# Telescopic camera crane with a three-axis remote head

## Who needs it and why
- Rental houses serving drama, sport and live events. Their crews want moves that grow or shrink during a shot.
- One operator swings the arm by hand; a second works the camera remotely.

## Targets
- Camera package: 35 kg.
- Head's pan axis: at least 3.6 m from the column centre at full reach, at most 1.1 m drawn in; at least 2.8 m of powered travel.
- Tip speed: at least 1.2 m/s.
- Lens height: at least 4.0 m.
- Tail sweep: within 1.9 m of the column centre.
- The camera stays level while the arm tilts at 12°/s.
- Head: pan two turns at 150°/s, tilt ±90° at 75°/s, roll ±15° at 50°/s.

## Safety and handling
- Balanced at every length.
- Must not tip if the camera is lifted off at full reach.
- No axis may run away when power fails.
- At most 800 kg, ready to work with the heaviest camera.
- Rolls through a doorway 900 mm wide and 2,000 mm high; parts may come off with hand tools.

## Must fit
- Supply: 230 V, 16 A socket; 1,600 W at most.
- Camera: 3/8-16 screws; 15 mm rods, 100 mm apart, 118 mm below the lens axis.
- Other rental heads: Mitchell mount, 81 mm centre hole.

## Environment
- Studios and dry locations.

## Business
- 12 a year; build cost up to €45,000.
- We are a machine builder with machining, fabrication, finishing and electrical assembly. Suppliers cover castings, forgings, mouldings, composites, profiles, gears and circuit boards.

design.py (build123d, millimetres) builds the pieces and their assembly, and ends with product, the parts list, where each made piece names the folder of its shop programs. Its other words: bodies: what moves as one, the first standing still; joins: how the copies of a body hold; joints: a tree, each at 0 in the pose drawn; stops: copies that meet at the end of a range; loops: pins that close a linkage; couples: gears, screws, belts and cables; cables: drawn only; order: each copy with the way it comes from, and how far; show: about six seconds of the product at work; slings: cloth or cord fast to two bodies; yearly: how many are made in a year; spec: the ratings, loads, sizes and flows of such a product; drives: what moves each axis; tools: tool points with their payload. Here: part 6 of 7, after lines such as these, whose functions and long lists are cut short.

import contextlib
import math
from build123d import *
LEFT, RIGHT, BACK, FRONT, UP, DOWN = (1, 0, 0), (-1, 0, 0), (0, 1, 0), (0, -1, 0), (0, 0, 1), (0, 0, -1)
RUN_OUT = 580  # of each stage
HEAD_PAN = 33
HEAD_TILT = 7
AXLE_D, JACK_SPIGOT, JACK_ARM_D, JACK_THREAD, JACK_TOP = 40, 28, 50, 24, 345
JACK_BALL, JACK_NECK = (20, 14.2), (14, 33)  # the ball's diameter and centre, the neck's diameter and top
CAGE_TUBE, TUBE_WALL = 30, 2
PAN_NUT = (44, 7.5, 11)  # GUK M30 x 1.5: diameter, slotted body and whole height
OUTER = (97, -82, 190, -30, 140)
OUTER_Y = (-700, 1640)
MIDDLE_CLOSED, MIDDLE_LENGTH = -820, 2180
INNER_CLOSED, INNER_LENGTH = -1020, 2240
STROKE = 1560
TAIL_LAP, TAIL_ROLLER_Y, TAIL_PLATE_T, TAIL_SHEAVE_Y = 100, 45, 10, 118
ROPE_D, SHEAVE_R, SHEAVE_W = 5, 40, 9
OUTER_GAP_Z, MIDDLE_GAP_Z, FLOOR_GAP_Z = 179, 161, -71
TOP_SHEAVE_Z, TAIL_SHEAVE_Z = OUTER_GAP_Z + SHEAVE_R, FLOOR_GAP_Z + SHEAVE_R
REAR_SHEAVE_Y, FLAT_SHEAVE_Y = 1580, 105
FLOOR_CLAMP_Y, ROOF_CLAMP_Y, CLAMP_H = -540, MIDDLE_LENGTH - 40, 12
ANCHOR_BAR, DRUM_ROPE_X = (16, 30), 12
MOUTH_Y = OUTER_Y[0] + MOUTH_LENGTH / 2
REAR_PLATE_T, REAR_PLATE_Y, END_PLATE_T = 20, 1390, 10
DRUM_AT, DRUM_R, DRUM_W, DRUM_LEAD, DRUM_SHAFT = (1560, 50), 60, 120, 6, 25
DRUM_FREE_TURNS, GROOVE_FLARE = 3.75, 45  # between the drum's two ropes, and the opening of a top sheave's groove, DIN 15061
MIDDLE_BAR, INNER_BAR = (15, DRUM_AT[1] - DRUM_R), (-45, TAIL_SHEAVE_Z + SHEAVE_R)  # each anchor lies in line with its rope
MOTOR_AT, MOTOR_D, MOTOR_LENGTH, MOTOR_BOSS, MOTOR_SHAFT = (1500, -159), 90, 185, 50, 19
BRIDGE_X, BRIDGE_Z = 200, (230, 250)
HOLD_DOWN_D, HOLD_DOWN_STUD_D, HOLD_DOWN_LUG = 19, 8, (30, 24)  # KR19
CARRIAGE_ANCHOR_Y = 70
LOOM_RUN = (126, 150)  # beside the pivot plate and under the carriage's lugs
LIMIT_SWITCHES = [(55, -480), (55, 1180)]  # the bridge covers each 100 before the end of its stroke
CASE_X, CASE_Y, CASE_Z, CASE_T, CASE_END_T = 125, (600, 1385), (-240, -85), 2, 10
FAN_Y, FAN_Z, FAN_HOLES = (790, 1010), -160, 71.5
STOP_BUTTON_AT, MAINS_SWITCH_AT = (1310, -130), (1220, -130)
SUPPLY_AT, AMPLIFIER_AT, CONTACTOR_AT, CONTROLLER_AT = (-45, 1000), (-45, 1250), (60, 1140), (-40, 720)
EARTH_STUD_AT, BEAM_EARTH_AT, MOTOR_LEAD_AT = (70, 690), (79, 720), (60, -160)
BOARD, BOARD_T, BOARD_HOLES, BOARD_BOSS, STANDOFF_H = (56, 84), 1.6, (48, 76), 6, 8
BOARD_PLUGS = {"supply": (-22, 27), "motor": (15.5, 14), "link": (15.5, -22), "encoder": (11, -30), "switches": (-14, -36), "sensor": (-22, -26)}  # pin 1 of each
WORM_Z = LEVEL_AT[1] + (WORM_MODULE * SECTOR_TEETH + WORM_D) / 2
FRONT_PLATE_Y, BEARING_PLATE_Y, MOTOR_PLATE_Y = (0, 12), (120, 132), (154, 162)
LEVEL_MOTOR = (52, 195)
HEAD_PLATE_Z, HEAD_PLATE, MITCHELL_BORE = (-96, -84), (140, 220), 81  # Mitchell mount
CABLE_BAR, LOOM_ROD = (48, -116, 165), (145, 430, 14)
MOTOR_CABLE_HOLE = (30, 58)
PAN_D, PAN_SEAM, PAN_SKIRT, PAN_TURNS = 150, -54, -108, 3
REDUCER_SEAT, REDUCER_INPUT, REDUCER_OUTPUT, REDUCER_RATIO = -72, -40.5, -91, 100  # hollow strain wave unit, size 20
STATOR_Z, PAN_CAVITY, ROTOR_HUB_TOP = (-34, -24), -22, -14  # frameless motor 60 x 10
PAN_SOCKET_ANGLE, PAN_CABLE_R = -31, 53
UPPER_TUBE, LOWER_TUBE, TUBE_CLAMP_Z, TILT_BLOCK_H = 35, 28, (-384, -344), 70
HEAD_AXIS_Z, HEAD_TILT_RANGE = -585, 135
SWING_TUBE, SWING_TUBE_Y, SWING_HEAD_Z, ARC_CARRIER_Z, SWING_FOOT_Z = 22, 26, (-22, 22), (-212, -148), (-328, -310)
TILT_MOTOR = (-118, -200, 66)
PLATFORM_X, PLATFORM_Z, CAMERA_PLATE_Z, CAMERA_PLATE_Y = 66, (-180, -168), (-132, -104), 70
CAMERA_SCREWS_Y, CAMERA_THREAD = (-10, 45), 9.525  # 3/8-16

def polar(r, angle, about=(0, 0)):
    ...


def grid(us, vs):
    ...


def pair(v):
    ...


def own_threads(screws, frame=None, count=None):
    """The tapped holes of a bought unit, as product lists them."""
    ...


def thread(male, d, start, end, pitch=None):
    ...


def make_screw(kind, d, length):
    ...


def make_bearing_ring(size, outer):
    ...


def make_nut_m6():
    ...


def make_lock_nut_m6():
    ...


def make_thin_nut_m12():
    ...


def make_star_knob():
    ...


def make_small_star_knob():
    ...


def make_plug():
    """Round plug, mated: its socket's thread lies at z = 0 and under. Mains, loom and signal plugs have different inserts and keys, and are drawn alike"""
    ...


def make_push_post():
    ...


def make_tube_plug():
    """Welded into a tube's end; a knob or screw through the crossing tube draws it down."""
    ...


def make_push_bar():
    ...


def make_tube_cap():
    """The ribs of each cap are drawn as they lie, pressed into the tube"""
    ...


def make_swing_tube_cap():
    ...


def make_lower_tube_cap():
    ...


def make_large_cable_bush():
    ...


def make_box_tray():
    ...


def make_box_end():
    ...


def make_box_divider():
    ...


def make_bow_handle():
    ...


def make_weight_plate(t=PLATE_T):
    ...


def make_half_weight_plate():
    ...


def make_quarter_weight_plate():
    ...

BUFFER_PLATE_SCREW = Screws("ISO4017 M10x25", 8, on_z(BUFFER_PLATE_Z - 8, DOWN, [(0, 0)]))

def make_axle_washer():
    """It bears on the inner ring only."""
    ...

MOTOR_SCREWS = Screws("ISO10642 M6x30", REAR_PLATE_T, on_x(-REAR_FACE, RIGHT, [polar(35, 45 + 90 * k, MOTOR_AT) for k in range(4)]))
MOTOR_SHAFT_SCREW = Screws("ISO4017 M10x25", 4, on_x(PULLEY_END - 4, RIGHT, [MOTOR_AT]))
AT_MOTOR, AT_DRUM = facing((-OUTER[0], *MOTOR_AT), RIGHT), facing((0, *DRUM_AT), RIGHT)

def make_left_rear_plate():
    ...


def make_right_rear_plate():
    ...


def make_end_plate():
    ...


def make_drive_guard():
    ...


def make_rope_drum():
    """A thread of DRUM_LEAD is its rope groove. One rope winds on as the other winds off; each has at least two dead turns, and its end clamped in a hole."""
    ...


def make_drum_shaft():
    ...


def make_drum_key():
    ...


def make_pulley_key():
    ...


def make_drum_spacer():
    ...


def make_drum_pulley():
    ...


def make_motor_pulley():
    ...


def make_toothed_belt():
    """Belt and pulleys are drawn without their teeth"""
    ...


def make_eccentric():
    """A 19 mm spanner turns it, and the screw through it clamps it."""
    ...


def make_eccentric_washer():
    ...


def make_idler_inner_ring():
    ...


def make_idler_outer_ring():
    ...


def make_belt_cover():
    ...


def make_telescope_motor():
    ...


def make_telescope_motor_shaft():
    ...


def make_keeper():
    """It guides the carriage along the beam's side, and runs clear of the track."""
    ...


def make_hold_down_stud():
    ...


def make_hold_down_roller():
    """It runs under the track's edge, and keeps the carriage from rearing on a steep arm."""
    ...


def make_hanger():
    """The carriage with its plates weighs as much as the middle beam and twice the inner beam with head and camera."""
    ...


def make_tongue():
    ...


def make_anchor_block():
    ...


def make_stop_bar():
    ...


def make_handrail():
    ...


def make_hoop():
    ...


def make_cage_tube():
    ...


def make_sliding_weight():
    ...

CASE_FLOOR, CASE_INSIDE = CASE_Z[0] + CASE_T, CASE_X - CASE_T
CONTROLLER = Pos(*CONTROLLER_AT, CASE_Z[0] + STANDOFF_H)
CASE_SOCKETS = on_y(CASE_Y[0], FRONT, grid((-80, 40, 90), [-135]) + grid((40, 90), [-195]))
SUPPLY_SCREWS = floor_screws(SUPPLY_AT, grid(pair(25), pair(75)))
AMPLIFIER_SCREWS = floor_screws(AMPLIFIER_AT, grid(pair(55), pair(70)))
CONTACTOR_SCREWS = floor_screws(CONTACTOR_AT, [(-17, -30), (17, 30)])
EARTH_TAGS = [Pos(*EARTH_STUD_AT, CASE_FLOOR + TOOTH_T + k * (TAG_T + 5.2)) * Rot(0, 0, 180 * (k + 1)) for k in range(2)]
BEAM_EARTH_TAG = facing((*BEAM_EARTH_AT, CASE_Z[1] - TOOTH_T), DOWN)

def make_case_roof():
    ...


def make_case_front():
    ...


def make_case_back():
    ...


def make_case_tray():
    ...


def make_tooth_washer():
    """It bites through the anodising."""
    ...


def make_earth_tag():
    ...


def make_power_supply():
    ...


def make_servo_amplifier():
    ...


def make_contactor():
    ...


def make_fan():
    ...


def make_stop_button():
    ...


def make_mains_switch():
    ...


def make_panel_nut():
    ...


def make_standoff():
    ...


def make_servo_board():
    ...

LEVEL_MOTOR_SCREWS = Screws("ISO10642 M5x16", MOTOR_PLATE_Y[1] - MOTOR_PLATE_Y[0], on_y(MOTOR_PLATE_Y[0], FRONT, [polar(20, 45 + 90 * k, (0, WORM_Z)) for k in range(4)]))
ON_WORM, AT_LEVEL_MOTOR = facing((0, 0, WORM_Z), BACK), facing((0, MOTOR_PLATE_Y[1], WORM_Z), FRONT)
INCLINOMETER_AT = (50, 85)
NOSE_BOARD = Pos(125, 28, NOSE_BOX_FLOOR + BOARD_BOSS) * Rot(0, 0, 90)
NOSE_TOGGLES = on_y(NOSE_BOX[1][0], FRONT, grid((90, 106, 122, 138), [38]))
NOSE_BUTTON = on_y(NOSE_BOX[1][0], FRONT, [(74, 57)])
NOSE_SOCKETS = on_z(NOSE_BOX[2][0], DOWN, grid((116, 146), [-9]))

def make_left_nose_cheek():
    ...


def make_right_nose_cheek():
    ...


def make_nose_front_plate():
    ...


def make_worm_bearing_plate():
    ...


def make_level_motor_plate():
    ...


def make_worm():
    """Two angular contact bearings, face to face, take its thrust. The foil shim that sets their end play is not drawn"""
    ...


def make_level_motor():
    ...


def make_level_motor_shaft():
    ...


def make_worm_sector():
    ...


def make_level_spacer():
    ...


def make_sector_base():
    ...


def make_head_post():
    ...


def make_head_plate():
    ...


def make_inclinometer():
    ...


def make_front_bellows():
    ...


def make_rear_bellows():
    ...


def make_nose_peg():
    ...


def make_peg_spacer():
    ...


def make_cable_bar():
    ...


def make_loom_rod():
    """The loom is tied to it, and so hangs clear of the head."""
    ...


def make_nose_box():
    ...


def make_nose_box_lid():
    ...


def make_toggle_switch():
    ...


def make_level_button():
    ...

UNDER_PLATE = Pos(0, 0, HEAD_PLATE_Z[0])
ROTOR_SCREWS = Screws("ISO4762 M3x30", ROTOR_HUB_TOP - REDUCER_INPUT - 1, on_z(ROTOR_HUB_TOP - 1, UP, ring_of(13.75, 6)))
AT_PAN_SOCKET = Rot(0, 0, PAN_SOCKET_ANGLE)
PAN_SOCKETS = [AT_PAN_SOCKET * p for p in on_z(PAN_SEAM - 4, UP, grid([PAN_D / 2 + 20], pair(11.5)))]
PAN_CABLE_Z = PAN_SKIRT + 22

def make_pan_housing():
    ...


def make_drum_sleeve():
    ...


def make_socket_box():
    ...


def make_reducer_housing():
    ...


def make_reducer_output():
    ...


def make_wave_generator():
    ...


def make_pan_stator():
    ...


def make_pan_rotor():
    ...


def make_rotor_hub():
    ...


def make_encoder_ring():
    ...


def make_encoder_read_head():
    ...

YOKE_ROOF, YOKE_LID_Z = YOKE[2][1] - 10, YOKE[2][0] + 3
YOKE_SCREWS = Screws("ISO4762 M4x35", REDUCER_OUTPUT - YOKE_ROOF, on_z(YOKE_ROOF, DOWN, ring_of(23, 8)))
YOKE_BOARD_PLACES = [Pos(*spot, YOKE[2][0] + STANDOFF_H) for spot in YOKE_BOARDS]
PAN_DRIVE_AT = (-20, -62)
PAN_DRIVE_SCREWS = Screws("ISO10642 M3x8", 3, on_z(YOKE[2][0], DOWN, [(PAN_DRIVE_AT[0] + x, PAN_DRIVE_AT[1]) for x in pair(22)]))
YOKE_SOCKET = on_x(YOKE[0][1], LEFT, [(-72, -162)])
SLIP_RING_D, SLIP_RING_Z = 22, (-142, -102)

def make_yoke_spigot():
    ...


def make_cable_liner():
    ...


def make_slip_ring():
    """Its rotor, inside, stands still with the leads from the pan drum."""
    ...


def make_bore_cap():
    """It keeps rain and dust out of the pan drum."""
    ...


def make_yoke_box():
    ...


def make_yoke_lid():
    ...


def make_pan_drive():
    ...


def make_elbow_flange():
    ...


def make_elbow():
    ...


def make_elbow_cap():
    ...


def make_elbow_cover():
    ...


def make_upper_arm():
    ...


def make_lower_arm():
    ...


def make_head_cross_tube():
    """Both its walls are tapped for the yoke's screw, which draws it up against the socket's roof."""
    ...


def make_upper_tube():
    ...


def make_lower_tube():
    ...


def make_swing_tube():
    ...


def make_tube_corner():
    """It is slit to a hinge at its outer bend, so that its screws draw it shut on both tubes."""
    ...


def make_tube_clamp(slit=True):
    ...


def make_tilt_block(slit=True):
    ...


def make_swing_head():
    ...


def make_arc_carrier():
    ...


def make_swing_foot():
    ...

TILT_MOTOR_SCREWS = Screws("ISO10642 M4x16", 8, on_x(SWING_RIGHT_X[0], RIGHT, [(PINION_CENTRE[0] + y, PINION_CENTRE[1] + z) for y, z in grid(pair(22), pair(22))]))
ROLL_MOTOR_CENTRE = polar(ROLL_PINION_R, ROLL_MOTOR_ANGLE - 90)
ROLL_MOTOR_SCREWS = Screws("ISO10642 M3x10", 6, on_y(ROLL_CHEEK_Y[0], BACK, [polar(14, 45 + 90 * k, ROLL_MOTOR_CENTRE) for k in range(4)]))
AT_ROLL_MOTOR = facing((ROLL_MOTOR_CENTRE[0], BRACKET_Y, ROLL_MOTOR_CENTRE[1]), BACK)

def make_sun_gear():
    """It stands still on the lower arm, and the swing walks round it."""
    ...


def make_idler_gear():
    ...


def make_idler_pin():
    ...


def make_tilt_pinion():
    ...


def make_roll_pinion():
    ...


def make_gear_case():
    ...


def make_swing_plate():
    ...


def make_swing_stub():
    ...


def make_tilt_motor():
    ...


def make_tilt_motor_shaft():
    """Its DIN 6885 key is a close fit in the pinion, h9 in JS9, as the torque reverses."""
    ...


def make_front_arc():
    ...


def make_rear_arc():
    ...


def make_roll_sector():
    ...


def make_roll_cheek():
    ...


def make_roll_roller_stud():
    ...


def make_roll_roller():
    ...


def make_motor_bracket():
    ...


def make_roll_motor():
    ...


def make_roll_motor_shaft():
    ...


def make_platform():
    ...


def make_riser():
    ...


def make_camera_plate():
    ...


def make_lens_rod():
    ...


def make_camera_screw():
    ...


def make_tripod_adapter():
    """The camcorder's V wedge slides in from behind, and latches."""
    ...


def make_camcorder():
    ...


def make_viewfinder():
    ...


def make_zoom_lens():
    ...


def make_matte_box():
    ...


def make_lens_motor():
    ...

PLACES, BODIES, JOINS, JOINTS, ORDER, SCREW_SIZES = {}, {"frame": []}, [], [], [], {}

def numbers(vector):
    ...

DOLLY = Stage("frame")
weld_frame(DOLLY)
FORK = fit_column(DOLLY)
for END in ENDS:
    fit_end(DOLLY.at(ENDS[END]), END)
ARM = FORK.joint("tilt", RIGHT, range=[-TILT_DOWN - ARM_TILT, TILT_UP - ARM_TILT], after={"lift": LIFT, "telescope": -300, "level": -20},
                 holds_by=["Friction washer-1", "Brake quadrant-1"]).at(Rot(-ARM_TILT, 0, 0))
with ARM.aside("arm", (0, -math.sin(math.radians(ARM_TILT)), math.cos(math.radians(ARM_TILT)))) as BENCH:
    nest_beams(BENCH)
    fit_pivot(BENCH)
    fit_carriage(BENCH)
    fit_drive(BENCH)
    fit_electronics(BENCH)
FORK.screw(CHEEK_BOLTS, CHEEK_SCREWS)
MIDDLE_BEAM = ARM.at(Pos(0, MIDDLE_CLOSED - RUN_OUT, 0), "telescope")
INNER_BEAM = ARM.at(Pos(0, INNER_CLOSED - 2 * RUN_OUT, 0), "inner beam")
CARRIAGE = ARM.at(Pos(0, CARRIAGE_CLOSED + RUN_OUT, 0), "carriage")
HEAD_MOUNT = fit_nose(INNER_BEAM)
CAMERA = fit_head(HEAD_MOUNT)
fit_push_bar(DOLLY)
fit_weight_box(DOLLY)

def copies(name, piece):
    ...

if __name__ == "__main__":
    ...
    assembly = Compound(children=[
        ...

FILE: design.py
        *copies("Thin nut M12", make_thin_nut_m12()),  # Thin nut M12
        *copies("Hold down stud", make_hold_down_stud()),  # Hold down stud
        *copies("Hold down roller", make_hold_down_roller()),  # Hold down roller
        *copies("Hanger", make_hanger()),  # Hanger
        *copies("Tongue", make_tongue()),  # Tongue
        *copies("Countersunk screw M8x40", make_screw("ISO10642", 8, 40)),  # Countersunk screw M8x40
        *copies("Countersunk screw M8x35", make_screw("ISO10642", 8, 35)),  # Countersunk screw M8x35
        *copies("Anchor block", make_anchor_block()),  # Anchor block
        *copies("Cap screw M6x30", make_screw("ISO4762", 6, 30)),  # Cap screw M6x30
        *copies("Keeper", make_keeper()),  # Keeper
        *copies("Stop bar", make_stop_bar()),  # Stop bar
        *copies("Cap screw M8x40", make_screw("ISO4762", 8, 40)),  # Cap screw M8x40
        *copies("Rope drum", make_rope_drum()),  # Rope drum
        *copies("Set screw M8x8", make_screw("ISO4026", 8, 8)),  # Set screw M8x8
        *copies("Drum shaft", make_drum_shaft()),  # Drum shaft
        *copies("Drum key", make_drum_key()),  # Drum key
        *copies("Left rear plate", make_left_rear_plate()),  # Left rear plate
        *copies("Countersunk screw M10x40", make_screw("ISO10642", 10, 40)),  # Countersunk screw M10x40
        *copies("Right rear plate", make_right_rear_plate()),  # Right rear plate
        *copies("Telescope motor", make_telescope_motor()),  # Telescope motor
        *copies("Telescope motor shaft", make_telescope_motor_shaft()),  # Telescope motor shaft
        *copies("Drum spacer", make_drum_spacer()),  # Drum spacer
        *copies("Pulley key", make_pulley_key()),  # Pulley key
        *copies("Drum pulley", make_drum_pulley()),  # Drum pulley
        *copies("Motor pulley", make_motor_pulley()),  # Motor pulley
        *copies("Eccentric", make_eccentric()),  # Eccentric
        *copies("Idler inner ring", make_idler_inner_ring()),  # Idler inner ring
        *copies("Idler outer ring", make_idler_outer_ring()),  # Idler outer ring
        *copies("Eccentric washer", make_eccentric_washer()),  # Eccentric washer
        *copies("Cap screw M8x45", make_screw("ISO4762", 8, 45)),  # Cap screw M8x45
        *copies("Toothed belt", make_toothed_belt()),  # Toothed belt
        *copies("Belt cover", make_belt_cover()),  # Belt cover
        *copies("End plate", make_end_plate()),  # End plate
        *copies("Drive guard", make_drive_guard()),  # Drive guard
        *copies("Button screw M5x12", make_screw("ISO7380", 5, 12)),  # Button screw M5x12
        *copies("Case roof", make_case_roof()),  # Case roof
        *copies("Large cable bush", make_large_cable_bush()),  # Large cable bush
        *copies("Button screw M6x10", make_screw("ISO7380", 6, 10)),  # Button screw M6x10
        *copies("Tooth washer", make_tooth_washer()),  # Tooth washer
        *copies("Earth tag", make_earth_tag()),  # Earth tag
        *copies("Button screw M6x12", make_screw("ISO7380", 6, 12)),  # Button screw M6x12
        *copies("Case tray", make_case_tray()),  # Case tray
        *copies("Standoff", make_standoff()),  # Standoff
        *copies("Button screw M6x20", make_screw("ISO7380", 6, 20)),  # Button screw M6x20
        *copies("Nut M6", make_nut_m6()),  # Nut M6
        *copies("Lock nut M6", make_lock_nut_m6()),  # Lock nut M6
        *copies("Bow handle", make_bow_handle()),  # Bow handle
        *copies("Fan", make_fan()),  # Fan
        *copies("Stop button", make_stop_button()),  # Stop button
        *copies("Panel nut", make_panel_nut()),  # Panel nut
        *copies("Mains switch", make_mains_switch()),  # Mains switch
        *copies("Power supply", make_power_supply()),  # Power supply
        *copies("Servo amplifier", make_servo_amplifier()),  # Servo amplifier
        *copies("Contactor", make_contactor()),  # Contactor
        *copies("Servo board", make_servo_board()),  # Servo board
        *copies("Button screw M3x6", make_screw("ISO7380", 3, 6)),  # Button screw M3x6
        *copies("Case front", make_case_front()),  # Case front
        *copies("Case back", make_case_back()),  # Case back
        *copies("Button screw M4x12", make_screw("ISO7380", 4, 12)),  # Button screw M4x12
        *copies("Button screw M4x10", make_screw("ISO7380", 4, 10)),  # Button screw M4x10
        *copies("Plug", make_plug()),  # Plug
        *copies("Hexagon bolt M12x45", make_screw("ISO4017", 12, 45)),  # Hexagon bolt M12x45
        *copies("Button screw M6x40", make_screw("ISO7380", 6, 40)),  # Button screw M6x40
        *copies("Worm bearing plate", make_worm_bearing_plate()),  # Worm bearing plate
        *copies("Bearing 7904 outer ring", make_bearing_ring("7904", outer=True)),  # Bearing 7904 outer ring
        *copies("Bearing 7904 inner ring", make_bearing_ring("7904", outer=False)),  # Bearing 7904 inner ring
        *copies("Worm", make_worm()),  # Worm
        *copies("Bearing 7001 outer ring", make_bearing_ring("7001", outer=True)),  # Bearing 7001 outer ring
        *copies("Bearing 7001 inner ring", make_bearing_ring("7001", outer=False)),  # Bearing 7001 inner ring
        *copies("Nose front plate", make_nose_front_plate()),  # Nose front plate
        *copies("Level motor plate", make_level_motor_plate()),  # Level motor plate
        *copies("Level motor", make_level_motor()),  # Level motor

        *copies("Level motor shaft", make_level_motor_shaft()),  # Level motor shaft
        *copies("Countersunk screw M5x16", make_screw("ISO10642", 5, 16)),  # Countersunk screw M5x16
        *copies("Set screw M5x5", make_screw("ISO4026", 5, 5)),  # Set screw M5x5
        *copies("Worm sector", make_worm_sector()),  # Worm sector
        *copies("Sector base", make_sector_base()),  # Sector base
        *copies("Head post", make_head_post()),  # Head post
        *copies("Button screw M8x25", make_screw("ISO7380", 8, 25)),  # Button screw M8x25
        *copies("Level spacer", make_level_spacer()),  # Level spacer
        *copies("Left nose cheek", make_left_nose_cheek()),  # Left nose cheek
        *copies("Cable bar", make_cable_bar()),  # Cable bar
        *copies("Loom rod", make_loom_rod()),  # Loom rod
        *copies("Right nose cheek", make_right_nose_cheek()),  # Right nose cheek
        *copies("Countersunk screw M4x20", make_screw("ISO10642", 4, 20)),  # Countersunk screw M4x20
        *copies("Axle washer", make_axle_washer()),  # Axle washer
        *copies("Rear bellows", make_rear_bellows()),  # Rear bellows
        *copies("Button screw M8x20", make_screw("ISO7380", 8, 20)),  # Button screw M8x20
        *copies("Front bellows", make_front_bellows()),  # Front bellows
        *copies("Peg spacer", make_peg_spacer()),  # Peg spacer
        *copies("Nose peg", make_nose_peg()),  # Nose peg
        *copies("Button screw M6x45", make_screw("ISO7380", 6, 45)),  # Button screw M6x45
        *copies("Nose box", make_nose_box()),  # Nose box
        *copies("Toggle switch", make_toggle_switch()),  # Toggle switch
        *copies("Level button", make_level_button()),  # Level button
        *copies("Nose box lid", make_nose_box_lid()),  # Nose box lid
        *copies("Countersunk screw M3x8", make_screw("ISO10642", 3, 8)),  # Countersunk screw M3x8
        *copies("Cap screw M6x25", make_screw("ISO4762", 6, 25)),  # Cap screw M6x25
        *copies("Pan housing", make_pan_housing()),  # Pan housing
        *copies("Reducer housing", make_reducer_housing()),  # Reducer housing
        *copies("Reducer output", make_reducer_output()),  # Reducer output
        *copies("Wave generator", make_wave_generator()),  # Wave generator
        *copies("Cap screw M3x16", make_screw("ISO4762", 3, 16)),  # Cap screw M3x16
        *copies("Rotor hub", make_rotor_hub()),  # Rotor hub
        *copies("Cap screw M3x30", make_screw("ISO4762", 3, 30)),  # Cap screw M3x30
        *copies("Pan stator", make_pan_stator()),  # Pan stator
        *copies("Pan rotor", make_pan_rotor()),  # Pan rotor
        *copies("Encoder ring", make_encoder_ring()),  # Encoder ring
        *copies("Encoder read head", make_encoder_read_head()),  # Encoder read head
        *copies("Drum sleeve", make_drum_sleeve()),  # Drum sleeve
        *copies("Cap screw M3x12", make_screw("ISO4762", 3, 12)),  # Cap screw M3x12
        *copies("Socket box", make_socket_box()),  # Socket box
        *copies("Head plate", make_head_plate()),  # Head plate
        *copies("Bore cap", make_bore_cap()),  # Bore cap
        *copies("Inclinometer", make_inclinometer()),  # Inclinometer
        *copies("Yoke box", make_yoke_box()),  # Yoke box
        *copies("Yoke spigot", make_yoke_spigot()),  # Yoke spigot
        *copies("Cable liner", make_cable_liner()),  # Cable liner
        *copies("Slip ring", make_slip_ring()),  # Slip ring
        *copies("Yoke lid", make_yoke_lid()),  # Yoke lid
        *copies("Pan drive", make_pan_drive()),  # Pan drive
        *copies("Elbow", make_elbow()),  # Elbow
        *copies("Elbow cap", make_elbow_cap()),  # Elbow cap
        *copies("Elbow flange", make_elbow_flange()),  # Elbow flange
        *copies("Upper arm", make_upper_arm()),  # Upper arm
        *copies("Elbow cover", make_elbow_cover()),  # Elbow cover
        *copies("Lower arm", make_lower_arm()),  # Lower arm
        *copies("Button screw M4x8", make_screw("ISO7380", 4, 8)),  # Button screw M4x8
        *copies("Cap screw M6x16", make_screw("ISO4762", 6, 16)),  # Cap screw M6x16
        *copies("Platform", make_platform()),  # Platform
        *copies("Roll cheek", make_roll_cheek()),  # Roll cheek
        *copies("Roll roller stud", make_roll_roller_stud()),  # Roll roller stud
        *copies("Roll roller", make_roll_roller()),  # Roll roller
        *copies("Motor bracket", make_motor_bracket()),  # Motor bracket
        *copies("Roll motor", make_roll_motor()),  # Roll motor
        *copies("Roll motor shaft", make_roll_motor_shaft()),  # Roll motor shaft
        *copies("Button screw M5x16", make_screw("ISO7380", 5, 16)),  # Button screw M5x16
        *copies("Countersunk screw M3x10", make_screw("ISO10642", 3, 10)),  # Countersunk screw M3x10
        *copies("Roll pinion", make_roll_pinion()),  # Roll pinion
        *copies("Swing plate", make_swing_plate()),  # Swing plate
        *copies("Tilt motor", make_tilt_motor()),  # Tilt motor
        *copies("Tilt motor shaft", make_tilt_motor_shaft()),  # Tilt motor shaft
        *copies("Rear arc", make_rear_arc()),  # Rear arc
        *copies("Roll sector", make_roll_sector()),  # Roll sector
        *copies("Front arc", make_front_arc()),  # Front arc
        *copies("Swing head", make_swing_head()),  # Swing head
        *copies("Swing stub", make_swing_stub()),  # Swing stub
        *copies("Swing tube", make_swing_tube()),  # Swing tube
        *copies("Swing tube cap", make_swing_tube_cap()),  # Swing tube cap
        *copies("Arc carrier", make_arc_carrier()),  # Arc carrier
        *copies("Swing foot", make_swing_foot()),  # Swing foot
        *copies("Button screw M5x35", make_screw("ISO7380", 5, 35)),  # Button screw M5x35
        *copies("Cap screw M5x70", make_screw("ISO4762", 5, 70)),  # Cap screw M5x70
        *copies("Bearing 6804 outer ring", make_bearing_ring("6804", outer=True)),  # Bearing 6804 outer ring
        *copies("Bearing 6804 inner ring", make_bearing_ring("6804", outer=False)),  # Bearing 6804 inner ring
        *copies("Sun gear", make_sun_gear()),  # Sun gear
        *copies("Idler pin", make_idler_pin()),  # Idler pin
        *copies("Idler gear", make_idler_gear()),  # Idler gear
        *copies("Tilt pinion", make_tilt_pinion()),  # Tilt pinion
        *copies("Gear case", make_gear_case()),  # Gear case
        *copies("Cap screw M4x25", make_screw("ISO4762", 4, 25)),  # Cap screw M4x25
        *copies("Small star knob", make_small_star_knob()),  # Small star knob
        *copies("Set screw M6x16", make_screw("ISO4026", 6, 16)),  # Set screw M6x16
        *copies("Tube clamp", make_tube_clamp()),  # Tube clamp
        *copies("Lower tube", make_lower_tube()),  # Lower tube
        *copies("Lower tube cap", make_lower_tube_cap()),  # Lower tube cap
        *copies("Upper tube", make_upper_tube()),  # Upper tube
        *copies("Tube corner", make_tube_corner()),  # Tube corner
        *copies("Head cross tube", make_head_cross_tube()),  # Head cross tube
        *copies("Button screw M5x45", make_screw("ISO7380", 5, 45)),  # Button screw M5x45
        *copies("Tilt block", make_tilt_block()),  # Tilt block
        *copies("Button screw M5x50", make_screw("ISO7380", 5, 50)),  # Button screw M5x50
        *copies("Bearing 6003 outer ring", make_bearing_ring("6003", outer=True)),  # Bearing 6003 outer ring
        *copies("Bearing 6003 inner ring", make_bearing_ring("6003", outer=False)),  # Bearing 6003 inner ring
        *copies("Countersunk screw M5x45", make_screw("ISO10642", 5, 45)),  # Countersunk screw M5x45
        *copies("Camera plate", make_camera_plate()),  # Camera plate
        *copies("Tripod adapter", make_tripod_adapter()),  # Tripod adapter
        *copies("Camcorder", make_camcorder()),  # Camcorder
        *copies("Viewfinder", make_viewfinder()),  # Viewfinder
        *copies("Zoom lens", make_zoom_lens()),  # Zoom lens
        *copies("Matte box", make_matte_box()),  # Matte box
        *copies("Lens motor", make_lens_motor()),  # Lens motor
        *copies("Camera screw", make_camera_screw()),  # Camera screw
        *copies("Lens rod", make_lens_rod()),  # Lens rod
        *copies("Riser", make_riser()),  # Riser
        *copies("Set screw M5x8", make_screw("ISO4026", 5, 8)),  # Set screw M5x8
        *copies("Weight plate", make_weight_plate()),  # Weight plate
        *copies("Half weight plate", make_half_weight_plate()),  # Half weight plate
        *copies("Quarter weight plate", make_quarter_weight_plate()),  # Quarter weight plate
        *copies("Hexagon bolt M16x80", make_screw("ISO4017", 16, 80)),  # Hexagon bolt M16x80
        *copies("Handrail", make_handrail()),  # Handrail
        *copies("Sliding weight", make_sliding_weight()),  # Sliding weight
        *copies("Hoop", make_hoop()),  # Hoop
        *copies("Tube plug", make_tube_plug()),  # Tube plug
        *copies("Cage tube", make_cage_tube()),  # Cage tube
        *copies("Button screw M10x55", make_screw("ISO7380", 10, 55)),  # Button screw M10x55
        *copies("Push post", make_push_post()),  # Push post
        *copies("Push bar", make_push_bar()),  # Push bar
        *copies("Tube cap", make_tube_cap()),  # Tube cap
        *copies("Star knob", make_star_knob()),  # Star knob
        *copies("Box tray", make_box_tray()),  # Box tray
        *copies("Box end", make_box_end()),  # Box end
        *copies("Box divider", make_box_divider()),  # Box divider
        *copies("Cap screw M6x80", make_screw("ISO4762", 6, 80)),  # Cap screw M6x80
    ])


# ======================================================================== Product

STEEL, BAR_STEEL, C45, STAINLESS, ALLOY, SHEET_ALLOY = "mild steel S235", "free-cutting steel 11SMnPb30", "steel C45", "stainless steel 304", "aluminium 6061-T6", "aluminium 5052-H32"
BLACK, ANODISED, MAROON = "#17181a paint", "#141416 anodised", "#4e2032 anodised"
MADE = {
    (STEEL, BLACK): """Frame centre, Frame arm, Cross tube, Crush tube, Kingpin block, Deck plate, Belly plate, Tiller boss, Push peg, Knuckle lug, Steering lug, Knuckle web, Wheel axle,
        Tiller, Tow lug, Tow stop, Track rod, Tow tube, Tow end, Tow handle, Push post, Tube plug, Push bar, Box tray, Box end, Box divider, Column foot, Column tube, Gusset, Locking ring,
        Handrail, Hoop, Cage tube, Sliding weight, Left rear plate, Right rear plate, Bridge, Side bar, Hanger, Tongue""",
    (STEEL, "#a4a9aa paint"): "Weight plate, Half weight plate, Quarter weight plate",
    (STEEL, "chrome"): "Inner column",
    (STEEL, "bright steel"): "Buffer plate, Roller spacer, Top sheave spacer, Tail sheave spacer, Tail tube, Wheel spacer, Pin spacer, Level spacer, Drum spacer, Peg spacer",
    (C45, "zinc steel"): "Kingpin, Jack arm, Tow pin, Drive hexagon, Eccentric, Eccentric washer, Steering sleeve, Tiller sleeve, Axle washer, Wheel cap, Arm lock pin",
    ("alloy steel 42CrMo4", "bright steel"): "Outer axle, Middle axle, Middle tail axle, Inner axle, Top axle, Wheel shaft",
    (C45, "bright steel"): """Centre post, Pivot stub, Sheave pin, Drum shaft, Worm, Sun gear, Idler gear, Idler pin,
        Tilt pinion, Roll pinion, Roll sector, Swing stub""",
    (C45, "blackened steel"): "Lever rod, Brake quadrant, Outer mouth roller, Middle mouth roller, Tail roller, Tail wheel",
    ("stainless steel 303", "stainless steel"): "Lever hub",
    ("stainless steel 420", "stainless steel"): "Inside track, Under track, Carriage track",
    (STAINLESS, "stainless steel"): "Pad shim",
    ("phosphor bronze", "bronze"): "Kingpin bush, Worm sector, Pan brake pad",
    ("acetal (POM)", "black plastic"): "Column bush, Column piston, Mouth pad, Keeper",
    (ALLOY, "#56686e paint"): "Outer beam, Middle beam, Inner beam",
    (ALLOY, "aluminium"): """Standpipe, Column cap, Sensor hub, Beam stop, Rope clamp, Sheave, Top sheave, Rope drum, Middle tail plate, Inner tail plate, Plain tail plate, Middle anchor bar, Inner anchor bar, Rotor hub, Cable liner,
        Upper tube, Lower tube, Swing tube""",
    (ALLOY, ANODISED): """Pan hub, Neck cover, Fork base, Corner block, Fork cheek, Hub cap, Sensor housing, Sensor lid, Outer mouth plate, Mouth bar, Middle mouth plate, Trim peg,
        Pivot plate, End plate, Anchor block, Stop bar, Rail peg, Case front, Case back,
        Left nose cheek, Right nose cheek, Nose front plate, Worm bearing plate, Level motor plate, Sector base, Head post, Head plate, Nose peg, Cable bar, Loom rod, Nose box,
        Socket box, Yoke spigot, Yoke box, Elbow flange, Elbow, Elbow cap, Head cross tube, Tube corner, Tube clamp, Tilt block, Swing head, Gear case,
        Swing plate, Arc carrier, Swing foot, Front arc, Rear arc, Roll cheek, Motor bracket, Platform, Camera plate""",
    (ALLOY, MAROON): "Upper arm, Lower arm",
    (ALLOY, "#341a28 anodised"): "Pan housing, Drum sleeve",
    (ALLOY, "#4a161c anodised"): "Riser",
    (SHEET_ALLOY, ANODISED): "Drive guard, Case roof, Case tray, Nose box lid, Yoke lid",
    (SHEET_ALLOY, MAROON): "Elbow cover",
    ("PC", "clear"): "Front guard, Rear guard, Middle guard",
    ("PA12", "black plastic"): "Belt cover",
    ("FR4", "green plastic"): "Servo board",
}


def names(text):
    return [name.strip() for name in text.split(",")]


def bought(what, material, finish, grams=None, threads=(), **more):
    return {"bought": what, "material": material, "finish": finish, **({"grams": grams} if grams else {}), **({"threads": list(threads)} if threads else {}), **more}


def stud(d, length, pitch=None, top=0):
    return [thread(True, d, (0, 0, top), (0, 0, top - length), pitch)]


def tapped(d, z0, z1, pitch=None):
    return [thread(False, d, (0, 0, z0), (0, 0, z1), pitch)]


WHEEL = "pneumatic wheel 300 x 90 with ball bearings, bore 40"
LEVELLING_FOOT = "levelling foot 120, swivelling on a ball-ended screw M24 x 340 with 17 mm hexagon, 10 kN"
LEAD_SCREW = "lead screw Tr28 x 5 with bronze flange nut, ends machined"
TELESCOPE_MOTOR = "AC servo gear motor 230 V 750 W, 12 to 1, 250 rpm, 26 N m, with holding brake and encoder"
LEVEL_DRIVE = "planetary gear motor 52 mm, 48 V 6 A, 270 rpm, 7.5 N m, with encoder"
TILT_SERVO = "worm gear servo motor 48 V 2.5 A, 21 rpm, 20 N m, with encoder"
ROLL_MOTOR = "planetary gear motor 36 mm, 48 V 1.2 A, 200 rpm, 1.5 N m, with encoder"
TILT_ENCODER = "frameless ring encoder 80 x 30, 5 V, quadrature"
IDLER = "toothed idler pulley HTD 8M, 22 teeth, 22 wide, on ball bearings, bore 17"
REDUCER = "hollow-shaft strain wave reducer size 20 with output bearing, ratio 100, 40 N m"
TORQUE_MOTOR = "frameless brushless motor 60 mm, 48 V 5.5 A, 0.5 N m, with Hall sensors"
CAMERA_KIT = "shoulder camcorder with 14.4 V battery, tripod adapter, viewfinder, zoom lens, lens motor and matte box"
BOUGHT = {
    "Nut M6": {"bought": "ISO4032 M6"}, "Nut M8": {"bought": "ISO4032 M8"}, "Nut M12": {"bought": "ISO4032 M12"}, "Thin nut M20": {"bought": "ISO4035 M20"},
    "Standoff": {"bought": "STANDOFF M3x8"}, "Lever stud": {"bought": "ROD M16x55"},
    "Lock nut M6": bought("ISO 7040 nylon-insert lock nut M6", "steel", "zinc steel", threads=tapped(6, 0, 7)),
    "Thin nut M12": bought("ISO 8675 thin nut M12 x 1.5", "steel", "zinc steel", threads=tapped(12, 0, 6, 1.5)),
    "Tooth washer": bought("DIN 6798 toothed washer 6.4", "spring steel", "zinc steel"), "Earth tag": bought("crimp ring terminal M6, 2.5 mm2", "copper", "nickel"),
    "Large washer": bought("DIN 6340 washer 10.5 x 28 x 4", "steel", "zinc steel"),
    "Shim ring": bought("DIN 988 shim ring 17 x 24 x 1", "steel", "bright steel"),
    "Axle circlip": bought("DIN 471 circlip 40", "spring steel", "blackened steel", flexible=True),
    "Spring pin": bought("ISO 8752 spring pin 5 x 24", "spring steel", "blackened steel"),
    "Drum key": bought("DIN 6885 parallel key 8 x 7 x 80", "steel", "bright steel"), "Pulley key": bought("DIN 6885 parallel key 8 x 7 x 25", "steel", "bright steel"),
    "Eye bolt": bought("DIN 580 eye bolt M10", "steel", "zinc steel", threads=stud(10, 17)),
    "Strap ring": bought("eye bolt M8 x 10", "steel", "zinc steel", threads=stud(8, 10)),
    "Star knob": bought("DIN 6336 star knob 50, M10 x 50", "bakelite", "black plastic", 70, stud(10, 50)),
    "Short star knob": bought("DIN 6336 star knob 50, M10 x 25", "bakelite", "black plastic", 55, stud(10, 25)),
    "Small star knob": bought("DIN 6336 aluminium star knob 50, M8 x 16", "aluminium", "aluminium", 55, stud(8, 16)),
    "Ball knob": bought("DIN 319 ball knob 25, push-on", "bakelite", "black plastic"),
    "Pan brake lever": bought("clamping lever 78, M10 x 40", "zinc", "#d0401c paint", 130, stud(10, 40)),
    "Friction washer": bought("friction washer 46 x 16.5 x 2", "phenolic laminate", "#4a3a2a plastic"),
    "Thrust washer": bought("PTFE-lined thrust washer 46 x 16.5 x 2", "steel", "grey steel"),
    "Bow handle": bought("bow handle 100, M6", "aluminium", "aluminium", threads=[thread(False, 6, (x, 0, 0), (x, 0, 12)) for x in pair(50)]),
    **{name: bought(f"ribbed tube plug {d}", "LDPE", "black plastic") for name, d in (("Tube cap", CAGE_TUBE), ("Swing tube cap", SWING_TUBE), ("Lower tube cap", LOWER_TUBE), ("Bore cap", MITCHELL_BORE))},
    "Small cable bush": bought("cable sleeve grommet for a 10 mm hole", "rubber", "black rubber"), "Large cable bush": bought("cable grommet for a 14 mm hole", "rubber", "black rubber"),
    "Buffer": bought("rubber buffer 25 x 20, M6", "rubber", "black rubber", threads=stud(6, 10)),
    "Tyre": bought(WHEEL, "rubber", "black rubber", 1900), "Wheel rim": bought(WHEEL, "steel", "#c9c9c4 paint", 1300), "Wheel bearing sleeve": bought(WHEEL, "steel", "bright steel", 500),
    "Jack screw": bought(LEVELLING_FOOT, "steel", "zinc steel", threads=stud(JACK_THREAD, JACK_TOP - 14 - JACK_NECK[1], top=JACK_TOP - 14)),
    "Jack foot": bought(LEVELLING_FOOT, "PA6", "black plastic"),
    "Lift nut": bought(LEAD_SCREW, "phosphor bronze", "bronze"),
    "Lift spindle": bought(LEAD_SCREW, "steel", "bright steel", threads=own_threads(BUFFER_PLATE_SCREW)),
    "Thrust bearing shaft washer": bought("thrust ball bearing 51203", "bearing steel", "bright steel"),
    "Thrust bearing housing washer": bought("thrust ball bearing 51203", "bearing steel", "bright steel"),
    "Lower pan cone": bought("taper roller bearing 30210", "bearing steel", "bright steel"), "Lower pan cup": bought("taper roller bearing 30210", "bearing steel", "bright steel"),
    "Upper pan cone": bought("taper roller bearing 32006", "bearing steel", "bright steel"), "Upper pan cup": bought("taper roller bearing 32006", "bearing steel", "bright steel"),
    "Pan lock nut": bought("GUK self-locking bearing lock nut M30 x 1.5, nylon insert", "steel", "zinc steel", threads=tapped(30, 0, PAN_NUT[2], 1.5)),
    "Tilt encoder stator": bought(TILT_ENCODER, "aluminium", "black plastic", 90), "Tilt encoder rotor": bought(TILT_ENCODER, "steel", "steel", 90),
    "Rope anchor": bought("swaged rope terminal M8 for 5 mm rope", "stainless steel", "stainless steel", threads=stud(8, 44, top=22)),
    "Telescope motor": bought(TELESCOPE_MOTOR, "aluminium", "black paint", 5200, own_threads(MOTOR_SCREWS, AT_MOTOR)),
    "Telescope motor shaft": bought(TELESCOPE_MOTOR, "steel", "bright steel", threads=own_threads(MOTOR_SHAFT_SCREW, AT_MOTOR)),
    "Drum pulley": bought("timing pulley HTD 8M, 48 teeth, 20 wide, bore 25", "steel", "blackened steel"),
    "Motor pulley": bought("timing pulley HTD 8M, 22 teeth, 20 wide, bore 19", "steel", "blackened steel"),
    "Toothed belt": bought("high-torque timing belt 760-8M-20", "rubber", "black rubber"),
    "Idler inner ring": bought(IDLER, "bearing steel", "bright steel"), "Idler outer ring": bought(IDLER, "steel", "blackened steel"),
    "Carriage roller stud": bought("cam follower bearing KR32", "bearing steel", "bright steel", threads=stud(12, 13, 1.5, top=25)),
    "Carriage roller": bought("cam follower bearing KR32", "bearing steel", "bright steel"),
    "Hold down stud": bought("cam follower bearing KR19", "bearing steel", "bright steel", threads=stud(HOLD_DOWN_STUD_D, 10, top=20)),
    "Hold down roller": bought("cam follower bearing KR19", "bearing steel", "bright steel"),
    "Roll roller stud": bought("cam follower bearing KR19", "bearing steel", "bright steel", threads=stud(8, 10, top=20)),
    "Roll roller": bought("cam follower bearing KR19", "bearing steel", "bright steel"),
    "Limit switch": bought("inductive proximity sensor 40 x 40, 10 to 60 V, NPN, normally closed", "PBT", "black plastic", 130),
    "Power supply": bought("enclosed power supply 230 V to 48 V 750 W", "aluminium", "aluminium", 1600, own_threads(SUPPLY_SCREWS, Pos(*SUPPLY_AT, CASE_FLOOR))),
    "Servo amplifier": bought("servo amplifier 230 V 750 W with brake output", "aluminium", "grey plastic", 1400, own_threads(AMPLIFIER_SCREWS, Pos(*AMPLIFIER_AT, CASE_FLOOR))),
    "Contactor": bought("contactor 230 V 16 A with circuit breaker", "PA6", "grey plastic", 350, own_threads(CONTACTOR_SCREWS, Pos(*CONTACTOR_AT, CASE_FLOOR))),
    "Fan": bought("fan 80 x 25, 48 V 3 W", "PBT", "black plastic", 90, [thread(False, 4, (x, y, 0), (x, y, 25)) for x, y in grid(pair(FAN_HOLES / 2), pair(FAN_HOLES / 2))]),
    "Stop button": bought("emergency stop button 22 mm, 2 NC, 230 V 6 A", "PA6", "#d0201c plastic", 70, stud(22, 12, 1)),
    "Mains switch": bought("rotary mains switch 22 mm, 230 V 16 A", "PA6", "black plastic", 70, stud(22, 12, 1)),
    "Panel nut": bought("panel nut M22 x 1", "brass", "nickel", threads=tapped(22, 0, 5, 1)),
    "Plug": bought("circular connector M16, socket with keyed plug, 250 V 16 A", "brass", "nickel", 45, stud(16, 8, 1)),
    "Toggle switch": bought("toggle switch M6, 48 V 3 A", "brass", "nickel", 6, stud(6, 4, 0.75)),
    "Level button": bought("push button 12 mm, 48 V 3 A", "brass", "#e0403a plastic", 12, stud(12, 4, 0.75)),
    "Level motor": bought(LEVEL_DRIVE, "steel", "black paint", 1900, own_threads(LEVEL_MOTOR_SCREWS, AT_LEVEL_MOTOR)),
    "Level motor shaft": bought(LEVEL_DRIVE, "steel", "bright steel"),
    "Inclinometer": bought("inclinometer sensor 5 V, 0.1 degree", "aluminium", "black plastic", 30),
    "Front bellows": bought("pleated bellows 104 wide", "fabric", "#16181b rubber", 140), "Rear bellows": bought("pleated bellows 56 wide", "fabric", "#16181b rubber", 30),
    "Reducer housing": bought(REDUCER, "alloy steel", "grey steel", 938),
    "Reducer output": bought(REDUCER, "bearing steel", "bright steel", 276, own_threads(YOKE_SCREWS)),
    "Wave generator": bought(REDUCER, "alloy steel", "bright steel", 120, [thread(False, 3, p.position, p.position - Vector(0, 0, 5.4)) for p in ROTOR_SCREWS.thread_mouths()]),
    "Pan stator": bought(TORQUE_MOTOR, "steel", "copper", 140), "Pan rotor": bought(TORQUE_MOTOR, "steel", "nickel", 54),
    "Encoder ring": bought("magnetic encoder ring 62 x 33", "steel", "black plastic", 30),
    "Encoder read head": bought("magnetic encoder read head 5 V", "aluminium", "black plastic", 8),
    "Pan drive": bought("brushless servo drive module 48 V 15 A", "aluminium", "blue plastic", 60, own_threads(PAN_DRIVE_SCREWS)),
    "Tilt motor": bought(TILT_SERVO, "aluminium", "#1b1720 paint", 2100, own_threads(TILT_MOTOR_SCREWS)), "Tilt motor shaft": bought(TILT_SERVO, "steel", "bright steel"),
    "Roll motor": bought(ROLL_MOTOR, "steel", "black paint", 420, own_threads(ROLL_MOTOR_SCREWS, AT_ROLL_MOTOR)), "Roll motor shaft": bought(ROLL_MOTOR, "steel", "bright steel"),
    "Slip ring": bought("capsule slip ring 22 x 40, 24 ways, six of them 10 A", "aluminium", "aluminium", 70),
    "Lens rod": bought("studio rod 15 x 375", "stainless steel", "stainless steel"),
    "Camera screw": bought("camera screw 3/8-16 x 19", "stainless steel", "stainless steel", threads=stud(CAMERA_THREAD, 12, 1.5875, -7)),
    "Camcorder": bought(CAMERA_KIT, "aluminium", "#3b4552 paint", 5600),
    "Tripod adapter": bought(CAMERA_KIT, "aluminium", "black paint", 600, [thread(False, CAMERA_THREAD, (0, y, CAMERA_PLATE_Z[1]), (0, y, CAMERA_PLATE_Z[1] + 12), 1.5875) for y in CAMERA_SCREWS_Y]),
    "Viewfinder": bought(CAMERA_KIT, "ABS", "#2c3644 plastic", 700), "Zoom lens": bought(CAMERA_KIT, "aluminium", "#2a2e35 paint", 1600),
    "Matte box": bought(CAMERA_KIT, "ABS", "#565c66 plastic", 700), "Lens motor": bought(CAMERA_KIT, "aluminium", "black paint", 400),
    **{name: {"bought": size, **({"finish": "stainless steel"} if name.startswith(("Button", "Countersunk")) else {})} for name, size in SCREW_SIZES.items()},
    **{name: {"bought": "BEARING " + name.split()[1]} for name in PLACES if name.startswith("Bearing 6")},
    **{name: bought(f"sealed angular contact ball bearing {name.split()[1]} AC, 25 degrees", "bearing steel", "bright steel") for name in PLACES if name.startswith("Bearing 7")},
}
PIECES = {name: {"folder": name.lower().replace(" ", "_"), "material": material, "finish": finish} for (material, finish), text in MADE.items() for name in names(text)}


def via(stage, *points):
    """Points of a cable on that stage's body: (x, y, z), or ((x, y, z), direction)."""
    return [(stage, *(p if isinstance(p[0], tuple) else (p, None))) for p in points]


def cable(d, finish, *runs):
    spots = [spot for run in runs for spot in run]
    world = [Vector(stage.point(p)) for stage, p, _ in spots]
    flow = lambda k: sum(((b - a).normalized() for a, b in zip(world[max(k - 1, 0):k + 1], world[max(k - 1, 0) + 1:k + 2])), Vector()).normalized()
    return {"d": d, "finish": finish, "through": [[stage.body, stage.point(p), stage.way(way) if way else numbers(flow(k))] for k, (stage, p, way) in enumerate(spots)]}


def bend(x, centre, r, angles):
    """Points of a rope round a wheel whose axis lies along x."""
    turn = math.copysign(90, angles[1] - angles[0])
    return [((x, *polar(r, a, centre)), (0, *polar(1, a + turn))) for a in angles]


def plug_end(place, leaving=True):
    tip = (place * Pos(0, 0, 50)).position
    return tuple(tip), tuple((tip - place.position).normalized() * (1 if leaving else -1))


def board_end(place, plug, leaving=True, pin=2):
    """A lead's end at that plug of a servo board, and its rise from there."""
    x, y = BOARD_PLUGS[plug]
    points = [(tuple((place * Pos(x + 2.5 * (pin - 1), y, BOARD_T + z)).position), UP if leaving else DOWN) for z in (9, 14)]
    return points if leaving else points[::-1]


def socket_end(place, leaving=True):
    tip = (place * Pos(0, 0, -8)).position
    return tuple(tip), tuple((tip - place.position).normalized() * (1 if leaving else -1))


def tag_end(place, leaving=True):
    tip = (place * Pos(0, 19, 2.7)).position
    return tuple(tip), tuple((tip - (place * Pos(0, 0, 2.7)).position).normalized() * (1 if leaving else -1))


ON_DRUM = ARM.at(body="drum")
DRUM_UNIT = HEAD_MOUNT.at(UNDER_PLATE)
ON_YOKE = DRUM_UNIT.at(Rot(0, 0, HEAD_PAN), "head pan")
ON_SWING = ON_YOKE.at(Pos(0, 0, HEAD_AXIS_Z) * Rot(HEAD_TILT, 0, 0), "head tilt")
AT_SOCKET_BOX = DRUM_UNIT.at(AT_PAN_SOCKET)
YOKE_BRANCH, NOSE_BRANCH, SUPPLY_OUT = (0, 0, SLIP_RING_Z[0]), (146, -9, 50), SUPPLY_AT[1] - 119
LIMIT_BRANCH = (-45, 730, -170)
TOP_ROPE_Z, ROPE, LEAD = TOP_SHEAVE_Z + SHEAVE_R, "stainless steel", "black rubber"
CARRIAGE_ROPE_X = DRUM_LEAD * (RUN_OUT - STROKE / 2) / (2 * math.pi * DRUM_R)  # it leaves the drum in line with its sheave at half stroke
BEAM_ROPE_X = CARRIAGE_ROPE_X + DRUM_FREE_TURNS * DRUM_LEAD
ROPES = [
    # The drum draws the carriage back, ...
    cable(ROPE_D, ROPE, via(ON_DRUM, *bend(CARRIAGE_ROPE_X, DRUM_AT, DRUM_R, (-60, -30))), via(ARM, *bend(CARRIAGE_ROPE_X, DRUM_AT, DRUM_R, (0, 1))[:1], *bend(0, (REAR_SHEAVE_Y, TOP_SHEAVE_Z), SHEAVE_R, (0, 45, 90))),
          via(CARRIAGE, ((0, CARRIAGE_ANCHOR_Y + 50, TOP_ROPE_Z), FRONT))),
    # ... which draws the middle beam out.
    cable(ROPE_D, ROPE, via(CARRIAGE, ((0, -CARRIAGE_ANCHOR_Y - 50, TOP_ROPE_Z), FRONT)), via(ARM, *bend(0, (MOUTH_Y, TOP_SHEAVE_Z), SHEAVE_R, (90, 135, 180, 225, 270))),
          via(MIDDLE_BEAM, ((0, ROOF_CLAMP_Y + 20, OUTER_GAP_Z), BACK))),
    # The drum draws the middle beam in.
    cable(ROPE_D, ROPE, via(MIDDLE_BEAM, (DRUM_ROPE_X, MIDDLE_LENGTH + MIDDLE_BAR[0] + 50, MIDDLE_BAR[1])), via(ARM, *bend(BEAM_ROPE_X, DRUM_AT, DRUM_R, (-90, -89))[:1]),
          via(ON_DRUM, *bend(BEAM_ROPE_X, DRUM_AT, DRUM_R, (-60, -30)))),
    # Reeved round sheaves on the middle beam, two ropes draw the inner beam out and in at twice its speed.
    cable(ROPE_D, ROPE, via(ARM, ((-SHEAVE_R, OUTER_Y[1] + END_PLATE_T / 2 - 50, MIDDLE_GAP_Z), FRONT)),
          via(MIDDLE_BEAM, *[((*polar(SHEAVE_R, a, (0, FLAT_SHEAVE_Y)), MIDDLE_GAP_Z), (*polar(1, a + 90), 0)) for a in (180, 225, 270, 315, 360)]),
          via(INNER_BEAM, ((SHEAVE_R, INNER_LENGTH + 35, MIDDLE_GAP_Z), BACK))),
    cable(ROPE_D, ROPE, via(ARM, ((0, FLOOR_CLAMP_Y - 20, FLOOR_GAP_Z), BACK)), via(MIDDLE_BEAM, *bend(0, (MIDDLE_LENGTH + TAIL_SHEAVE_Y, TAIL_SHEAVE_Z), SHEAVE_R, (-90, -45, 0, 45, 90))),
          via(INNER_BEAM, (0, INNER_LENGTH + INNER_BAR[0] + 50, INNER_BAR[1]))),
]
# Rails: 230 V 16 A from the mains lead, through the mains switch and the contactor with its circuit breaker, which the stop button drops; that cuts all drives and closes the brake.
#   230 V feeds the servo amplifier (telescope motor 750 W, its brake and encoder) and the power supply.
#   48 V 15.6 A from the power supply feeds the fans, the limit switches, the controller board and, through the loom, the nose box and the head. Each board has a 10 A fuse, and makes its own 5 V.
#   Earth goes from the mains socket to a stud in the tray, and from there to the outer beam, the power supply and the amplifier, whose lead earths the motor.
# Controller board: both limit switches, the tilt encoder (centre cable), the hand control's socket, and RS-485 to the amplifier, the desk's socket and the loom.
#   Each limit switch has an input of its own. Their 48 V cores are spliced to the supply's lead inside the case, and don't reach the board's plug.
# Nose board: level motor 6 A and its encoder, inclinometer, switches. Red lead: 48 V to the head; yellow lead: RS-485.
# Yoke: pan drive (pan motor 5.5 A, Hall sensors, encoder), tilt board (2.5 A, encoder), roll board (1.2 A, encoder); their leads pass through the reducer's bore and the slip ring.
# One loom leaves the yoke for the tilt motor's junction; grey leads go on from there to the roll motor, the lens and the camera, which has its own battery.
# A lead is drawn as one line, whatever its number of cores, and without the ties that hold it
WIRES = [
    cable(9, LEAD, via(ARM, plug_end(CASE_SOCKETS[0]), (-80, 490, -200)), via(DOLLY, (-90, 420, 900), (-30, 200, 640), (110, 130, 600), (260, 0, 380), (400, -120, 60), ((520, -230, 12), (2, -1, 0)), ((760, -350, 12), LEFT))),
    cable(6, LEAD, via(ARM, plug_end(CASE_SOCKETS[4]), (110, 480, -300)), via(FORK, (150, 300, -560), (185, 150, -480), ((182.5, 60, -160), UP), *[((182.5, *polar(r, -60)), (0, *polar(1, 120))) for r in (66, 34)], (174, *polar(34, 120)))),
    cable(20, LEAD, via(ARM, plug_end(CASE_SOCKETS[2]), (120, 470, -90), (135, 420, 60), *[((LOOM_RUN[0], y, LOOM_RUN[1]), FRONT) for y in (300, -200)], ((112, -540, LOOM_RUN[1]), FRONT), (150, -610, 90), ((165, -720, 0), (0, 0, -1))),
          via(MIDDLE_BEAM, (160, 750, -330), (140, 770, -640), (125, 670, -770), (115, 500, -720), (110, 300, -430), (110, 150, -130), ((110, 90, -90), FRONT), (112, 50, -150)),
          via(INNER_BEAM, (115, 890, -400), (125, 900, -690), (130, 815, -790), (135, 690, -730), (142, 560, -420), (145, 490, -170), *[((LOOM_ROD[0], y, CABLE_BAR[1] + 18), FRONT) for y in (400, 130)],
              (146, 45, -90), plug_end(NOSE_SOCKETS[1], False))),
    cable(5, "#e8402c rubber", via(INNER_BEAM, plug_end(NOSE_SOCKETS[0]), (125, 0, -70), (190, 10, -70), (228, 20, -115), (190, 25, -165)), via(DRUM_UNIT, (118, -70, 55), plug_end(PAN_SOCKETS[0], False))),
    cable(5, "#e8d428 rubber", via(INNER_BEAM, plug_end(NOSE_SOCKETS[0]), (130, 15, -85), (190, 20, -95)), via(DRUM_UNIT, (225, -60, 50), (205, -55, -25), (140, -50, 5), (100, -50, 25), plug_end(PAN_SOCKETS[1], False))),
    cable(8, LEAD, via(INNER_BEAM, socket_end(NOSE_SOCKETS[1]), (NOSE_BRANCH, UP))),
    *[cable(3, LEAD, via(INNER_BEAM, (NOSE_BRANCH, UP), (x, y, 63), *board_end(NOSE_BOARD, plug, False))) for plug, x, y in (("supply", 122, 0), ("link", 147, 20))],
    cable(3, LEAD, via(INNER_BEAM, (NOSE_BRANCH, UP), (131, -14, 62), socket_end(NOSE_SOCKETS[0], False))),
    cable(3, LEAD, via(INNER_BEAM, socket_end(NOSE_SOCKETS[0]), (120, -6, 52), (136, 2, 62), *board_end(NOSE_BOARD, "sensor", False))),
    *[cable(1.2, LEAD, via(INNER_BEAM, (tuple((place * Pos(x, 0, -16)).position), BACK), (place.position.X + 4 + x, -4, 58), (146, 8 + 2.5 * pin, 64), *board_end(NOSE_BOARD, "switches", False, pin)))
      for k, place in enumerate(NOSE_TOGGLES + NOSE_BUTTON, 2) for x, pin in ((-1.8, k), (1.8, 1))],
    *[cable(3, LEAD, via(INNER_BEAM, *board_end(NOSE_BOARD, plug), (x, 36, 63), *[((wall, MOTOR_CABLE_HOLE[0], MOTOR_CABLE_HOLE[1] + shift), RIGHT) for wall in (62, 30)],
                         (12, 70, 72 + shift), (0, 160, 72 + shift), (shift, 364, 57), (shift, 379, 32), ((shift, MOTOR_PLATE_Y[1] + LEVEL_MOTOR[1] - 2, WORM_Z), FRONT))) for plug, x, shift in (("motor", 92, -1.6), ("encoder", 130, 1.6))],
    cable(4, LEAD, via(HEAD_MOUNT, ((INCLINOMETER_AT[0] + 14, INCLINOMETER_AT[1], HEAD_PLATE_Z[1] + 7), LEFT), (110, 60, -50)), via(INNER_BEAM, (120, 70, -150), (110, 10, -90), plug_end(NOSE_SOCKETS[0], False))),
    cable(5, LEAD, via(AT_SOCKET_BOX, ((PAN_D / 2 + 20, 0, PAN_SEAM - 18), DOWN), ((PAN_D / 2 + 2, 0, PAN_CABLE_Z), RIGHT), ((PAN_CABLE_R, 0, REDUCER_SEAT), UP), ((PAN_CABLE_R, 0, PAN_CAVITY), UP),
                       ((36, 0, -5), RIGHT), ((19, 0, -3), RIGHT), ((3, 0, -20), DOWN), ((3, 0, SLIP_RING_Z[1]), DOWN))),
    *[cable(3, LEAD, via(ON_YOKE, (YOKE_BRANCH, DOWN), *board_end(place, plug, False))) for place in YOKE_BOARD_PLACES for plug in ("supply", "link")],
    cable(4, LEAD, via(ON_YOKE, (YOKE_BRANCH, DOWN), (0, -18, -153), (-3, -45, -148), ((PAN_DRIVE_AT[0] + 15, PAN_DRIVE_AT[1], YOKE_LID_Z + 20), DOWN))),

    *[cable(3, LEAD, via(ON_YOKE, *board_end(place, plug), (26, -8, -152), (38, -55, -150), ((58, -72, -162), LEFT), socket_end(YOKE_SOCKET[0], False))) for place in YOKE_BOARD_PLACES for plug in ("motor", "encoder")],
    cable(5, LEAD, via(ON_YOKE, ((*PAN_DRIVE_AT, YOKE_LID_Z + 20), UP), (-16, -42, -146), (-8, -16, -154), ((-4, 0, SLIP_RING_Z[0]), UP))),
    cable(5, LEAD, via(DRUM_UNIT, ((-3, 0, SLIP_RING_Z[1]), UP), ((-3, 0, -20), UP), ((-19, 0, -3), RIGHT), (-38, 0, PAN_CAVITY + 7))),
    cable(4, LEAD, via(DRUM_UNIT, (-43, 0, PAN_CAVITY + 7), (-49, 6, -7), (-40, 28, -6), (-22, 36, -14), (-12, 26, STATOR_Z[1] + 4))),
    cable(8, LEAD, via(ON_YOKE, plug_end(YOKE_SOCKET[0]), (165, -60, -205), (170, 10, -270), (185, 60, -420)),
          via(ON_SWING, (185, 95, -20), (150, 115, -150), (30, 135, -250), (-90, 140, -215), ((TILT_MOTOR[0], 100, TILT_MOTOR[1]), FRONT))),
    cable(4, "grey rubber", via(CAMERA, ((-90, -40, -92), DOWN), (-92, -80, -150)), via(ON_SWING, (-85, -140, -130), (-110, -135, -190), ((TILT_MOTOR[0], -95, TILT_MOTOR[1]), BACK))),
    cable(5, "grey rubber", via(CAMERA, ((-66, 240, -75), RIGHT), (-115, 235, -130)), via(ON_SWING, (-125, 215, -150), (-120, 160, -205), ((TILT_MOTOR[0], 100, TILT_MOTOR[1]), FRONT))),
    cable(4, "grey rubber", via(ON_SWING, ((TILT_MOTOR[0], -95, TILT_MOTOR[1]), FRONT), (-90, -125, -150), (-20, -105, -120)),
          via(CAMERA, ((8, -76, -218), BACK), ((8, -44, -218), BACK), (30, -15, -240), (45, -30, -290), (ROLL_MOTOR_CENTRE[0], -30, ROLL_MOTOR_CENTRE[1] + 18))),
    cable(9, LEAD, via(ARM, (*AMPLIFIER_AT, CASE_FLOOR + 65), (10, 1320, -150), *[((MOTOR_LEAD_AT[0], y, MOTOR_LEAD_AT[1]), BACK) for y in (1370, 1400)], ((60, MOTOR_AT[0] - 38, MOTOR_AT[1]), BACK))),
    *[cable(4, LEAD, via(ARM, ((x - 20, y, OUTER[2] + 8), RIGHT), *[((18 + 6 * k, run, OUTER[2] + 4), BACK) for run in [*range(y + 25, 1200, 175), 1230]], ((18 + 6 * k, 1268, OUTER[2] + 12), (0, 1, 1)), ((30 + 6 * k, 1312, BRIDGE_Z[0] + 6), BACK),
                         (85, 1350 + 6 * k, OUTER[2] + 14), ((110, 1352 + 6 * k, 150), DOWN), ((110, 1352 + 6 * k, CASE_Z[1] - 10), DOWN), (70, 1300, -105), (10, 900, -130), LIMIT_BRANCH, *board_end(CONTROLLER, "switches", False, 2 + k)))
      for k, (x, y) in enumerate(LIMIT_SWITCHES)],
    *[cable(5, LEAD, via(ARM, *points)) for points in (
        [socket_end(CASE_SOCKETS[0]), (-80, 800, -110), (0, 1150, -110), ((CASE_X - 55, *MAINS_SWITCH_AT), LEFT)],
        [((CASE_X - 55, *MAINS_SWITCH_AT), RIGHT), (45, 1185, -120), (*CONTACTOR_AT, CASE_FLOOR + 86)],
        [((CASE_X - 55, *STOP_BUTTON_AT), RIGHT), (35, 1240, -110), (*CONTACTOR_AT, CASE_FLOOR + 86)],
        [(*CONTACTOR_AT, CASE_FLOOR + 86), (10, 1150, -135), (-45, 1176, CASE_FLOOR + 33)],
        [(*CONTACTOR_AT, CASE_FLOOR + 86), (20, 1000, -150), (-20, SUPPLY_OUT, CASE_FLOOR + 21)],
        [(-60, SUPPLY_OUT, CASE_FLOOR + 21), (-60, 800, -185), *board_end(CONTROLLER, "supply", False)],
        [(-60, SUPPLY_OUT, CASE_FLOOR + 21), (30, 760, -150), socket_end(CASE_SOCKETS[2], False)],
        [(-70, SUPPLY_OUT, CASE_FLOOR + 21), (-60, 800, -160), LIMIT_BRANCH],
        [*board_end(CONTROLLER, "link"), (-30, 780, -165), (-70, 950, -160), (-80, 1176, CASE_FLOOR + 33)],
        [*board_end(CONTROLLER, "encoder"), (40, 680, -190), socket_end(CASE_SOCKETS[4], False)],
        [*board_end(CONTROLLER, "sensor"), (-10, 670, -160), socket_end(CASE_SOCKETS[1], False)],
        [*board_end(CONTROLLER, "link"), (40, 680, -150), socket_end(CASE_SOCKETS[2], False)],
        [*board_end(CONTROLLER, "link"), (20, 670, -180), socket_end(CASE_SOCKETS[3], False)],
        *[[(-40, SUPPLY_OUT, CASE_FLOOR + 21), (40, (y + SUPPLY_OUT) / 2, -170), (CASE_INSIDE - 25, y, FAN_Z)] for y in FAN_Y])],
    *[cable(3.5, "#8fb028 rubber", via(ARM, *points)) for points in (
        [socket_end(CASE_SOCKETS[0]), (-50, 645, -190), (40, 635, -222), tag_end(EARTH_TAGS[0], False)],
        [tag_end(EARTH_TAGS[1]), (70, 735, -205), (76, 680, -140), (79, 675, -100), tag_end(BEAM_EARTH_TAG, False)],
        [tag_end(EARTH_TAGS[1]), (55, 790, -205), (0, 855, -200), (0, SUPPLY_OUT, CASE_FLOOR + 21)],
        [tag_end(EARTH_TAGS[1]), (50, 800, -200), (25, 1000, -185), (5, 1150, -180), (-10, 1176, CASE_FLOOR + 33)])],
]
